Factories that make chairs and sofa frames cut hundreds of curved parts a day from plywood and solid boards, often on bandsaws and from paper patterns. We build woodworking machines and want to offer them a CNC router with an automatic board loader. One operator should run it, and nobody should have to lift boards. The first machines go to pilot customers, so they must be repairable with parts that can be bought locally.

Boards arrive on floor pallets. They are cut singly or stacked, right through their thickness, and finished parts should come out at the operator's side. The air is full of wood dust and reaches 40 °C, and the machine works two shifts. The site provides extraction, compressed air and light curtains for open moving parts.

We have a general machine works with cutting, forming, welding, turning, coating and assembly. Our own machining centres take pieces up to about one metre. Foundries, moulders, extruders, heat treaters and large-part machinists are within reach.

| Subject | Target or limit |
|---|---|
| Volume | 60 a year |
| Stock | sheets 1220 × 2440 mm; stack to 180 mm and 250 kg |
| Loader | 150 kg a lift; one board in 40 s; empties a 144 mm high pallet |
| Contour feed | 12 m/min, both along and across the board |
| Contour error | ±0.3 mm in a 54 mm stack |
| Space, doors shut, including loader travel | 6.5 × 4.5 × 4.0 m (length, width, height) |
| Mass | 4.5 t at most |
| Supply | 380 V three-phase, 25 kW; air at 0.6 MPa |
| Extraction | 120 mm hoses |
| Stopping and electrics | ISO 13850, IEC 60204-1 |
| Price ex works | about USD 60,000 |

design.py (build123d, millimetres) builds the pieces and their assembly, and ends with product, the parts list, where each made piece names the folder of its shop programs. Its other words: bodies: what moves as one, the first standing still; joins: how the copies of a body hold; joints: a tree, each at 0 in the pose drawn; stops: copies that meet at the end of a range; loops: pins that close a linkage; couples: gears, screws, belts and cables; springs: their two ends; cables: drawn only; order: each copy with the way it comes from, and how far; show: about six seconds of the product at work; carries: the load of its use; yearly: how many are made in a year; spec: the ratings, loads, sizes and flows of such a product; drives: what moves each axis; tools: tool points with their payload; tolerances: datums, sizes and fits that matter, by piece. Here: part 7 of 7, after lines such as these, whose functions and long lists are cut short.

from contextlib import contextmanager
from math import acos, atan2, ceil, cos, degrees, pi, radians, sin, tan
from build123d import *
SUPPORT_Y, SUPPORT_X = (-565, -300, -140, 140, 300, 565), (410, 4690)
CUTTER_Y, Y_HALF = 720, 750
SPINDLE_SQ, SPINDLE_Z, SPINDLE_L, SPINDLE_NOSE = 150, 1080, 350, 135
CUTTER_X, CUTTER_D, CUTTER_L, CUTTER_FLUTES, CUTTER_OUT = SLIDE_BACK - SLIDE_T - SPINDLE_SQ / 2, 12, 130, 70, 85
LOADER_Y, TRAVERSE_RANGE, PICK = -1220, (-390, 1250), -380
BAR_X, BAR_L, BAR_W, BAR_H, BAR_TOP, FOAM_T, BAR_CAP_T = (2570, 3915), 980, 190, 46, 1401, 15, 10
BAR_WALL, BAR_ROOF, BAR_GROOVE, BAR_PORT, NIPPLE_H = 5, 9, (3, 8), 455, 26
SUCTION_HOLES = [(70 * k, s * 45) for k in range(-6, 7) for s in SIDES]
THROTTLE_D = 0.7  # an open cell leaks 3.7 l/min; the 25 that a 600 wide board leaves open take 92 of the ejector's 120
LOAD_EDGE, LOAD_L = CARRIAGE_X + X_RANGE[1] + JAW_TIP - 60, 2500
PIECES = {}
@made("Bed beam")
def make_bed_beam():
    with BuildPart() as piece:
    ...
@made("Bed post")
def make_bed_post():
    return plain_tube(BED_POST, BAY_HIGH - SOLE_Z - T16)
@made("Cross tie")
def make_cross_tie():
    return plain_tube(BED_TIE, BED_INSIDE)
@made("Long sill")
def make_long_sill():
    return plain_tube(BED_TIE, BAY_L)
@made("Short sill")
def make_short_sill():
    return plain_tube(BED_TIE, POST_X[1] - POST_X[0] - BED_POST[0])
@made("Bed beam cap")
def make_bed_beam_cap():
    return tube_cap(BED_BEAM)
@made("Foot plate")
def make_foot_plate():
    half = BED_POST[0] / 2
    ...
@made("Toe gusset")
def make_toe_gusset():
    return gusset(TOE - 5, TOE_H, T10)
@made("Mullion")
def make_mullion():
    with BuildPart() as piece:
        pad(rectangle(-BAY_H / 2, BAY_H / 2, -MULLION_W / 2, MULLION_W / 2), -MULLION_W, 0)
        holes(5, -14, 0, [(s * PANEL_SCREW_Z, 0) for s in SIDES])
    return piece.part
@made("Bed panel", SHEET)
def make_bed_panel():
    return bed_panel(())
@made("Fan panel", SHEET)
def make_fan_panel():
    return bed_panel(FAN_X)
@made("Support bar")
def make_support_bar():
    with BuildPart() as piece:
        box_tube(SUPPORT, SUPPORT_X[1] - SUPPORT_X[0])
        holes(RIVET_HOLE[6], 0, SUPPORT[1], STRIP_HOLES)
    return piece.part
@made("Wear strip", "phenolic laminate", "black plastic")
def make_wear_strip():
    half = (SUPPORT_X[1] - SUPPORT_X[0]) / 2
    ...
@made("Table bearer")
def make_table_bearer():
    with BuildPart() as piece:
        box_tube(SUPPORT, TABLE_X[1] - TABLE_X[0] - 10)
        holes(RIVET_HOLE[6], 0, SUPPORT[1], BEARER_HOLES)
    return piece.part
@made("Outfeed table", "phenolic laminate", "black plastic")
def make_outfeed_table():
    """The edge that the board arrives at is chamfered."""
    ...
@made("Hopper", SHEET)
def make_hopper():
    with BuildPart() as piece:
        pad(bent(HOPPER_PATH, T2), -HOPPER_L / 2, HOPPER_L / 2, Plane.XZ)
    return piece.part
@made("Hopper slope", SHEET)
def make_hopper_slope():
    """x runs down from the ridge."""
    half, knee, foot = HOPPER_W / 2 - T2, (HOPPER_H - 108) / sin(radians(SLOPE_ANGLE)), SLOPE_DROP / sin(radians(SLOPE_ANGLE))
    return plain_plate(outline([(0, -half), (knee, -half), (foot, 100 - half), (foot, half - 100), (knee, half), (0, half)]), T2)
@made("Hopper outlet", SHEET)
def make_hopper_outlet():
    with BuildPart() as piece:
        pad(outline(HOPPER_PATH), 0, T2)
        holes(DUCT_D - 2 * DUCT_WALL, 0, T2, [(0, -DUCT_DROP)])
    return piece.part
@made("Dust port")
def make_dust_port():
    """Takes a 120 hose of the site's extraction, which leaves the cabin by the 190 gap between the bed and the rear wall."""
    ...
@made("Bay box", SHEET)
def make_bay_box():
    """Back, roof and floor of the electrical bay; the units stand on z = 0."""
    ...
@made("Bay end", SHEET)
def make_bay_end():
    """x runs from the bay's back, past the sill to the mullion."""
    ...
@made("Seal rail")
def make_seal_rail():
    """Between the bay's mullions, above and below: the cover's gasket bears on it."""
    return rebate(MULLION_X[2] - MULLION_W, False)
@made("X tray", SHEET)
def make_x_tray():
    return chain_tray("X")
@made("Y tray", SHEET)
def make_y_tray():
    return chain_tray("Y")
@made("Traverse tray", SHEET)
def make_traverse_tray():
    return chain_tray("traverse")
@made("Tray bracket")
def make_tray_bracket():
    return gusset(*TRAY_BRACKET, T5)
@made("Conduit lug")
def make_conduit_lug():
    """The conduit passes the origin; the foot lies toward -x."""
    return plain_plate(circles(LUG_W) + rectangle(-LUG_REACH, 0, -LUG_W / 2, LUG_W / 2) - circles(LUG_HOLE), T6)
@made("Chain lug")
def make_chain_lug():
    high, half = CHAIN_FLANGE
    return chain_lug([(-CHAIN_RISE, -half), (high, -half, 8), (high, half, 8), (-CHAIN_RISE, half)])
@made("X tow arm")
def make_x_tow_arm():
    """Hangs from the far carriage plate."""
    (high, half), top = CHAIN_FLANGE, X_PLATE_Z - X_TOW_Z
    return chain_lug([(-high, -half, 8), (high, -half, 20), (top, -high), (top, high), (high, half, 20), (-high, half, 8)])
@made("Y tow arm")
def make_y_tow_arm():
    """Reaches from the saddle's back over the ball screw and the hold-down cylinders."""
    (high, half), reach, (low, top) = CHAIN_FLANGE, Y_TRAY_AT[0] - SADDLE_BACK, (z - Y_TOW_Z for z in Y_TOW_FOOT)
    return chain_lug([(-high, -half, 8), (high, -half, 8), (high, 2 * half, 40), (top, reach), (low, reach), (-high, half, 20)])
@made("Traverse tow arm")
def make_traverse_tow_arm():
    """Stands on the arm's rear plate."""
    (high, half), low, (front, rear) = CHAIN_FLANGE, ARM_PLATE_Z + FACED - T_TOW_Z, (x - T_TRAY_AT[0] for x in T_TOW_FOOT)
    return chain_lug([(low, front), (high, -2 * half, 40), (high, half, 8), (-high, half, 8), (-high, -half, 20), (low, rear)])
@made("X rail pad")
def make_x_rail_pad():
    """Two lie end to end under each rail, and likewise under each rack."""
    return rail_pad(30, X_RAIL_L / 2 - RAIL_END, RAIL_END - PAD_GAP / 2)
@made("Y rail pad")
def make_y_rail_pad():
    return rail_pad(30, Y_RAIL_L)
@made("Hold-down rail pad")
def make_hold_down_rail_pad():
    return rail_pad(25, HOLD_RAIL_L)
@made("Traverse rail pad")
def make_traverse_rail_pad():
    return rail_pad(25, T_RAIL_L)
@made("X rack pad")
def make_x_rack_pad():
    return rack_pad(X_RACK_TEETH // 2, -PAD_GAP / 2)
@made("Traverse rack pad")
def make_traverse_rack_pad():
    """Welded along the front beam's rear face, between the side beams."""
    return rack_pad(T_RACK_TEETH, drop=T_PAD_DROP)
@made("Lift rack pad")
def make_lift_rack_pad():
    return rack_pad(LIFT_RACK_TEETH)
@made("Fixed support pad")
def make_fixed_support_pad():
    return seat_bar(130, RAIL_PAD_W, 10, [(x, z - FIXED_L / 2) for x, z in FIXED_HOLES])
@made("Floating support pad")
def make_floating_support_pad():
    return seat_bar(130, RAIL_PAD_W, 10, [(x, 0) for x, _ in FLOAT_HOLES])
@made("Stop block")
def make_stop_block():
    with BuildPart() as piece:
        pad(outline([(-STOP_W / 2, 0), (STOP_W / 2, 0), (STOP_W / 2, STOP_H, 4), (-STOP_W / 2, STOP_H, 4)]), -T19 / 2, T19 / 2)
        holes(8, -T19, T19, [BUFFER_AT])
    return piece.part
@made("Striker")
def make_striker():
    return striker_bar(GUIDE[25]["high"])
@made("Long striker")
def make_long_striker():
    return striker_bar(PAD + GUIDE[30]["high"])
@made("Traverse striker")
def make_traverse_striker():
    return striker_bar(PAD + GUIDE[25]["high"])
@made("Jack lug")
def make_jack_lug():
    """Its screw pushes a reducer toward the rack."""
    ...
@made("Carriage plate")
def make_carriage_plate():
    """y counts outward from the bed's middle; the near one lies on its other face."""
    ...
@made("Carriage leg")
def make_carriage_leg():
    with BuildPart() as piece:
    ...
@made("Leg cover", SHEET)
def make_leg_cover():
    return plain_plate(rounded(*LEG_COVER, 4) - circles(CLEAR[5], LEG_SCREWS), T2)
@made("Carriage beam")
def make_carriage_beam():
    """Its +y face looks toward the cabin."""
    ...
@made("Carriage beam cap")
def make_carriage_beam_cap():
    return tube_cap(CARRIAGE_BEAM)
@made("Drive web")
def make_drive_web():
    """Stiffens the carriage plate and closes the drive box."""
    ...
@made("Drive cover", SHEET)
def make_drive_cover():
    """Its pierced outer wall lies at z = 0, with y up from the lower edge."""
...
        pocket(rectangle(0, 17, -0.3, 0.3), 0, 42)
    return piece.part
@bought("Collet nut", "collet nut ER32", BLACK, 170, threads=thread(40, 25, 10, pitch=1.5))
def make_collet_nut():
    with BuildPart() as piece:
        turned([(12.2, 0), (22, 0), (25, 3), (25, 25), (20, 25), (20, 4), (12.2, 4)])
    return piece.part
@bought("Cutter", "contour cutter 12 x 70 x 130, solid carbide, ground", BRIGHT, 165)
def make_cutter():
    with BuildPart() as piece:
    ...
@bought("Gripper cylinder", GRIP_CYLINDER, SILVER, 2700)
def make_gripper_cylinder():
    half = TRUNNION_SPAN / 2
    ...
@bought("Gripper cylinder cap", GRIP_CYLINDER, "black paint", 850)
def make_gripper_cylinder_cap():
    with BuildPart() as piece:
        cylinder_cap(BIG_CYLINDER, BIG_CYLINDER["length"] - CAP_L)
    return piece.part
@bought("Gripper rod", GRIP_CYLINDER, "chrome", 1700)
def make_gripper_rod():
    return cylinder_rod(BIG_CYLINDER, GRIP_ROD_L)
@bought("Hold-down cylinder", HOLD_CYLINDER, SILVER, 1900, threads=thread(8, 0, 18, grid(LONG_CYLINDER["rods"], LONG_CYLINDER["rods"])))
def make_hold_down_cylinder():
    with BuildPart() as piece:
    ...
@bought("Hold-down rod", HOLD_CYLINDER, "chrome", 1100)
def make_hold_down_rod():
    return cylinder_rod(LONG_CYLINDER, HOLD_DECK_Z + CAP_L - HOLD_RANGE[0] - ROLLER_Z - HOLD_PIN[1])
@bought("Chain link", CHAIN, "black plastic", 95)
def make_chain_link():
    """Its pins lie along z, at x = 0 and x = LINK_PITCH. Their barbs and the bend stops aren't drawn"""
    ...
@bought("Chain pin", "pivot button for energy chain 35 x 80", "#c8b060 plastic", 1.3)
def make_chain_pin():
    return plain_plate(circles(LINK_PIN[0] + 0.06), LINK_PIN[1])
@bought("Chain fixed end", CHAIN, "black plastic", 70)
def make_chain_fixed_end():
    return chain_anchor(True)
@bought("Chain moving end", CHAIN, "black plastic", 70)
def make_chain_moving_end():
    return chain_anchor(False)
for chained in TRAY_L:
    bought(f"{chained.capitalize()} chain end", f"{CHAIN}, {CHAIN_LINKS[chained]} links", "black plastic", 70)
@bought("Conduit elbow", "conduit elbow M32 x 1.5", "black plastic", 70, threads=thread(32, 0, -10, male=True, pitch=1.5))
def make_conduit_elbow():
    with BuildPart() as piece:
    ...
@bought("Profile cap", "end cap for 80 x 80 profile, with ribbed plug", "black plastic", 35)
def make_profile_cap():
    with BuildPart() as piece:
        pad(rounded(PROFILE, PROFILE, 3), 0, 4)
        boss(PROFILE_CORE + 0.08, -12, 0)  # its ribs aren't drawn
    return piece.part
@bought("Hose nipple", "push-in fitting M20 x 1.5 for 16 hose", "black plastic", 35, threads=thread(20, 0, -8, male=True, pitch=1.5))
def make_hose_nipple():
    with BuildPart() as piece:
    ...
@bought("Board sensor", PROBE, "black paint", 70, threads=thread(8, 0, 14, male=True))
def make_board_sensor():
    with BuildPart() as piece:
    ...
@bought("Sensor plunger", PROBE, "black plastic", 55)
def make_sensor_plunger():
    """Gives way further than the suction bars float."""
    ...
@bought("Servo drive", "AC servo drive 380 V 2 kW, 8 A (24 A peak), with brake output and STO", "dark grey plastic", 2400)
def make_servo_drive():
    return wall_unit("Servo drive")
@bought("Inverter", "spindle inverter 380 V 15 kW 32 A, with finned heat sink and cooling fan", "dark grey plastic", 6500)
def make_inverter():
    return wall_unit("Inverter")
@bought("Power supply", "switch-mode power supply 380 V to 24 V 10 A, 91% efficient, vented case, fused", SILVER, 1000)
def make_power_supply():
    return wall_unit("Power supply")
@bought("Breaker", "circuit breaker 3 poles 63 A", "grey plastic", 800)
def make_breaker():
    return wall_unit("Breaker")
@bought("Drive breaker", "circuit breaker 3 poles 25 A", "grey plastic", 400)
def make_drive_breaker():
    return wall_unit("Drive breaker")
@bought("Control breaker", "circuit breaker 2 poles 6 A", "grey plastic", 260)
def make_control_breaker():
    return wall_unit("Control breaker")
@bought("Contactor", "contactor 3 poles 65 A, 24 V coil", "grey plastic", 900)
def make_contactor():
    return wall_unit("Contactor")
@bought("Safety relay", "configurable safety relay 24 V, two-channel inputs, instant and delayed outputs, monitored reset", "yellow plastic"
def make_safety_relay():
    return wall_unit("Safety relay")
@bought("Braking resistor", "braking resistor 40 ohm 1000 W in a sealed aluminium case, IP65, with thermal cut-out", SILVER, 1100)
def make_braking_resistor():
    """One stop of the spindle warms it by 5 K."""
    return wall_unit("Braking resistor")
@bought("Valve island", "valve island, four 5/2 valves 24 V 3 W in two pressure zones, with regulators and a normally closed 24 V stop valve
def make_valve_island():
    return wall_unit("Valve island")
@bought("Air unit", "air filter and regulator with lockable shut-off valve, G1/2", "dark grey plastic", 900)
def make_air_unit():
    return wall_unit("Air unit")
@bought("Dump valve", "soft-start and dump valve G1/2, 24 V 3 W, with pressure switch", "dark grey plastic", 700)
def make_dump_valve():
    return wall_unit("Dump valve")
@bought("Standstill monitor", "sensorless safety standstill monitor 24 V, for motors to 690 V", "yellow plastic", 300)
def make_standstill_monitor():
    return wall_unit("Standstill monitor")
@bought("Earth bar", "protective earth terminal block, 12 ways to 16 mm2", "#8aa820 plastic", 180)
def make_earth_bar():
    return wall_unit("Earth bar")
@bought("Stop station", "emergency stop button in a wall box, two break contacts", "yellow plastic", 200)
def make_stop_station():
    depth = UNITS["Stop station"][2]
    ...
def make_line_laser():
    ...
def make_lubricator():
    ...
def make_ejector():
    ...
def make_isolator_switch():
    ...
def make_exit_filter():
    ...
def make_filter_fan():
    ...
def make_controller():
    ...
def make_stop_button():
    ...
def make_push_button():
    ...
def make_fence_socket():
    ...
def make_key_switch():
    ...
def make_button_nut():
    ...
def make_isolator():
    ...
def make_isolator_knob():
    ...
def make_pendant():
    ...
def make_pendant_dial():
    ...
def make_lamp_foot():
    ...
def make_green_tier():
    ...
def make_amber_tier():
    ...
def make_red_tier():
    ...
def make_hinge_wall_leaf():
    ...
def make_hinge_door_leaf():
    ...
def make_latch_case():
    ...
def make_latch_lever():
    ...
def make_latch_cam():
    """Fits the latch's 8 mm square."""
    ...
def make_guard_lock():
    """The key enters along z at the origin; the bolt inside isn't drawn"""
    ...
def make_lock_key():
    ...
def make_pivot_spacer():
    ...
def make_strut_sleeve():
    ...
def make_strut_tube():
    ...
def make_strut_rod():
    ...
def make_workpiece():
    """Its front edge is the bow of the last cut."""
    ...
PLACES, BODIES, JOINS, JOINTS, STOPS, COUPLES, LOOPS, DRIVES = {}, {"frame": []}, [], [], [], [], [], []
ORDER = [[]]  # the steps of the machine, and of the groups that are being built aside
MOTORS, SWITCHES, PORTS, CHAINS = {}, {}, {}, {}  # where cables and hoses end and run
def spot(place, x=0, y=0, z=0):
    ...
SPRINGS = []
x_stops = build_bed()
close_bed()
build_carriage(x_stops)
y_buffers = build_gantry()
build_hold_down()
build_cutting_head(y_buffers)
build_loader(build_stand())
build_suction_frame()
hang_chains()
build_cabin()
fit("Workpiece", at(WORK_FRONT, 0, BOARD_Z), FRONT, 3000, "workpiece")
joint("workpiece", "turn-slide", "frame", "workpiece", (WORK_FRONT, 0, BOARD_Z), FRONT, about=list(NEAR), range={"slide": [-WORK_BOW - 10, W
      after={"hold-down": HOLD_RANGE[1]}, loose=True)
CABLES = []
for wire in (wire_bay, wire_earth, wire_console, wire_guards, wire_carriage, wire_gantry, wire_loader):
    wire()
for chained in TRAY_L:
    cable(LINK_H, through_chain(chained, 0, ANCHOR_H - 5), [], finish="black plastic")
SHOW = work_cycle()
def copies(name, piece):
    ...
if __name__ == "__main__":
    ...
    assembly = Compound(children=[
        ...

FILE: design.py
        *copies("Line laser", make_line_laser()),  # Line laser

        *copies("Lubricator", make_lubricator()),  # Lubricator
        *copies("Ejector", make_ejector()),  # Ejector
        *copies("Isolator switch", make_isolator_switch()),  # Isolator switch
        *copies("Exit filter", make_exit_filter()),  # Exit filter
        *copies("Filter fan", make_filter_fan()),  # Filter fan
        *copies("Controller", make_controller()),  # Controller
        *copies("Stop button", make_stop_button()),  # Stop button
        *copies("Push button", make_push_button()),  # Push button
        *copies("Fence socket", make_fence_socket()),  # Fence socket
        *copies("Key switch", make_key_switch()),  # Key switch
        *copies("Button nut", make_button_nut()),  # Button nut
        *copies("Isolator", make_isolator()),  # Isolator
        *copies("Isolator knob", make_isolator_knob()),  # Isolator knob
        *copies("Pendant", make_pendant()),  # Pendant
        *copies("Pendant dial", make_pendant_dial()),  # Pendant dial
        *copies("Lamp foot", make_lamp_foot()),  # Lamp foot
        *copies("Green tier", make_green_tier()),  # Green tier
        *copies("Amber tier", make_amber_tier()),  # Amber tier
        *copies("Red tier", make_red_tier()),  # Red tier
        *copies("Hinge wall leaf", make_hinge_wall_leaf()),  # Hinge wall leaf
        *copies("Hinge door leaf", make_hinge_door_leaf()),  # Hinge door leaf
        *copies("Latch case", make_latch_case()),  # Latch case
        *copies("Latch lever", make_latch_lever()),  # Latch lever
        *copies("Latch cam", make_latch_cam()),  # Latch cam
        *copies("Guard lock", make_guard_lock()),  # Guard lock
        *copies("Lock key", make_lock_key()),  # Lock key
        *copies("Pivot spacer", make_pivot_spacer()),  # Pivot spacer
        *copies("Strut sleeve", make_strut_sleeve()),  # Strut sleeve
        *copies("Strut tube", make_strut_tube()),  # Strut tube
        *copies("Strut rod", make_strut_rod()),  # Strut rod
        *copies("Workpiece", make_workpiece()),  # Workpiece
        *copies("Nut M16", make_nut(16)),  # Nut M16
        *copies("Button screw M5x12", make_button_screw(5, 12)),  # Button screw M5x12
        *copies("Rivet nut M5", make_rivet_nut(5)),  # Rivet nut M5
        *copies("Cap screw M5x16", make_cap_screw(5, 16)),  # Cap screw M5x16
        *copies("Cap screw M3x8", make_cap_screw(3, 8)),  # Cap screw M3x8
        *copies("Rivet nut M6", make_rivet_nut(6)),  # Rivet nut M6
        *copies("Countersunk screw M6x35", make_countersunk_screw(6, 35)),  # Countersunk screw M6x35
        *copies("Button screw M5x8", make_button_screw(5, 8)),  # Button screw M5x8
        *copies("Cap screw M8x25", make_cap_screw(8, 25)),  # Cap screw M8x25
        *copies("Cap screw M6x25", make_cap_screw(6, 25)),  # Cap screw M6x25
        *copies("Cap screw M3x12", make_cap_screw(3, 12)),  # Cap screw M3x12
        *copies("Cap screw M8x30", make_cap_screw(8, 30)),  # Cap screw M8x30
        *copies("Set screw M6x10", make_set_screw(6, 10)),  # Set screw M6x10
        *copies("Set screw M8x25", make_set_screw(8, 25)),  # Set screw M8x25
        *copies("Nut M8", make_nut(8)),  # Nut M8
        *copies("Washer M10", make_washer(10)),  # Washer M10
        *copies("Hexagon screw M10x35", make_hexagon_screw(10, 35)),  # Hexagon screw M10x35
        *copies("Cap screw M10x35", make_cap_screw(10, 35)),  # Cap screw M10x35
        *copies("Cap screw M8x35", make_cap_screw(8, 35)),  # Cap screw M8x35
        *copies("Button screw M8x25", make_button_screw(8, 25)),  # Button screw M8x25
        *copies("Cap screw M10x90", make_cap_screw(10, 90)),  # Cap screw M10x90
        *copies("Lock nut M10", make_lock_nut(10)),  # Lock nut M10
        *copies("Lock nut M16", make_lock_nut(16)),  # Lock nut M16
        *copies("Dowel 10x24", make_dowel(10, 24)),  # Dowel 10x24
        *copies("Cap screw M16x30", make_cap_screw(16, 30)),  # Cap screw M16x30
        *copies("Dowel 10x30", make_dowel(10, 30)),  # Dowel 10x30
        *copies("Washer M8", make_washer(8)),  # Washer M8
        *copies("Cap screw M10x70", make_cap_screw(10, 70)),  # Cap screw M10x70
        *copies("Cap screw M6x22", make_cap_screw(6, 22)),  # Cap screw M6x22
        *copies("Lock nut M12", make_lock_nut(12)),  # Lock nut M12
        *copies("Cap screw M8x28", make_cap_screw(8, 28)),  # Cap screw M8x28
        *copies("Cap screw M10x40", make_cap_screw(10, 40)),  # Cap screw M10x40
        *copies("Cap screw M16x35", make_cap_screw(16, 35)),  # Cap screw M16x35
        *copies("Cap screw M6x30", make_cap_screw(6, 30)),  # Cap screw M6x30
        *copies("Button screw M6x12", make_button_screw(6, 12)),  # Button screw M6x12
        *copies("Button screw M6x16", make_button_screw(6, 16)),  # Button screw M6x16
        *copies("Cap screw M8x16", make_cap_screw(8, 16)),  # Cap screw M8x16
        *copies("Cap screw M6x10", make_cap_screw(6, 10)),  # Cap screw M6x10
        *copies("Cap screw M8x20", make_cap_screw(8, 20)),  # Cap screw M8x20
        *copies("Button screw M8x16", make_button_screw(8, 16)),  # Button screw M8x16
        *copies("Cap screw M12x25", make_cap_screw(12, 25)),  # Cap screw M12x25
        *copies("Rivet nut M8", make_rivet_nut(8)),  # Rivet nut M8
        *copies("Nut M5", make_nut(5)),  # Nut M5
        *copies("Button screw M4x8", make_button_screw(4, 8)),  # Button screw M4x8
        *copies("Button screw M8x20", make_button_screw(8, 20)),  # Button screw M8x20
        *copies("Rivet nut M4", make_rivet_nut(4)),  # Rivet nut M4
        *copies("Button screw M4x12", make_button_screw(4, 12)),  # Button screw M4x12
    ])

product = {
    "name": "Feed-through CNC contour router with vacuum loader",
    "yearly": 60,
    "pieces": PIECES,
    "bodies": BODIES,
    "joins": JOINS,
    "joints": JOINTS,
    "stops": STOPS,
    "loops": LOOPS,
    "couples": COUPLES,
    "springs": SPRINGS,
    "drives": DRIVES,
    "tools": [{"on": "Frame deck-1", "at": [LOAD_EDGE - LOAD_L / 2, LOADER_Y, BAR_TOP - BAR_H - FOAM_T], "payload_kg": 150},
              {"on": "Cutter-1", "at": [CUTTER_X, CUTTER_Y, SPINDLE_Z - SPINDLE_NOSE - CUTTER_OUT], "payload_kg": 1}],
    "tolerances": {"together": [["Gripper cheek", "Gripper back"], ["Gripper cheek", "Lower jaw"]]},
    "cables": CABLES,
    "order": ORDER[0],
    "show": SHOW,
    "carries": [{"on": [f"Wear strip-{k + 1}" for k in range(len(SUPPORT_Y))], "newtons": 2850}],
    "spec": {"grams": 3900000, "volts": 380, "watts": 25000,
             "flows": [{"of": "air", "bar": 0.6, "in": spot(PORTS["front bar"], z=NIPPLE_H - 3), "bore": THROTTLE_D,
                        "out": spot(PORTS["front bar"], SUCTION_HOLES[-1][0] - BAR_PORT, SUCTION_HOLES[-1][1], -BAR_H - FOAM_T / 2)}]},
}
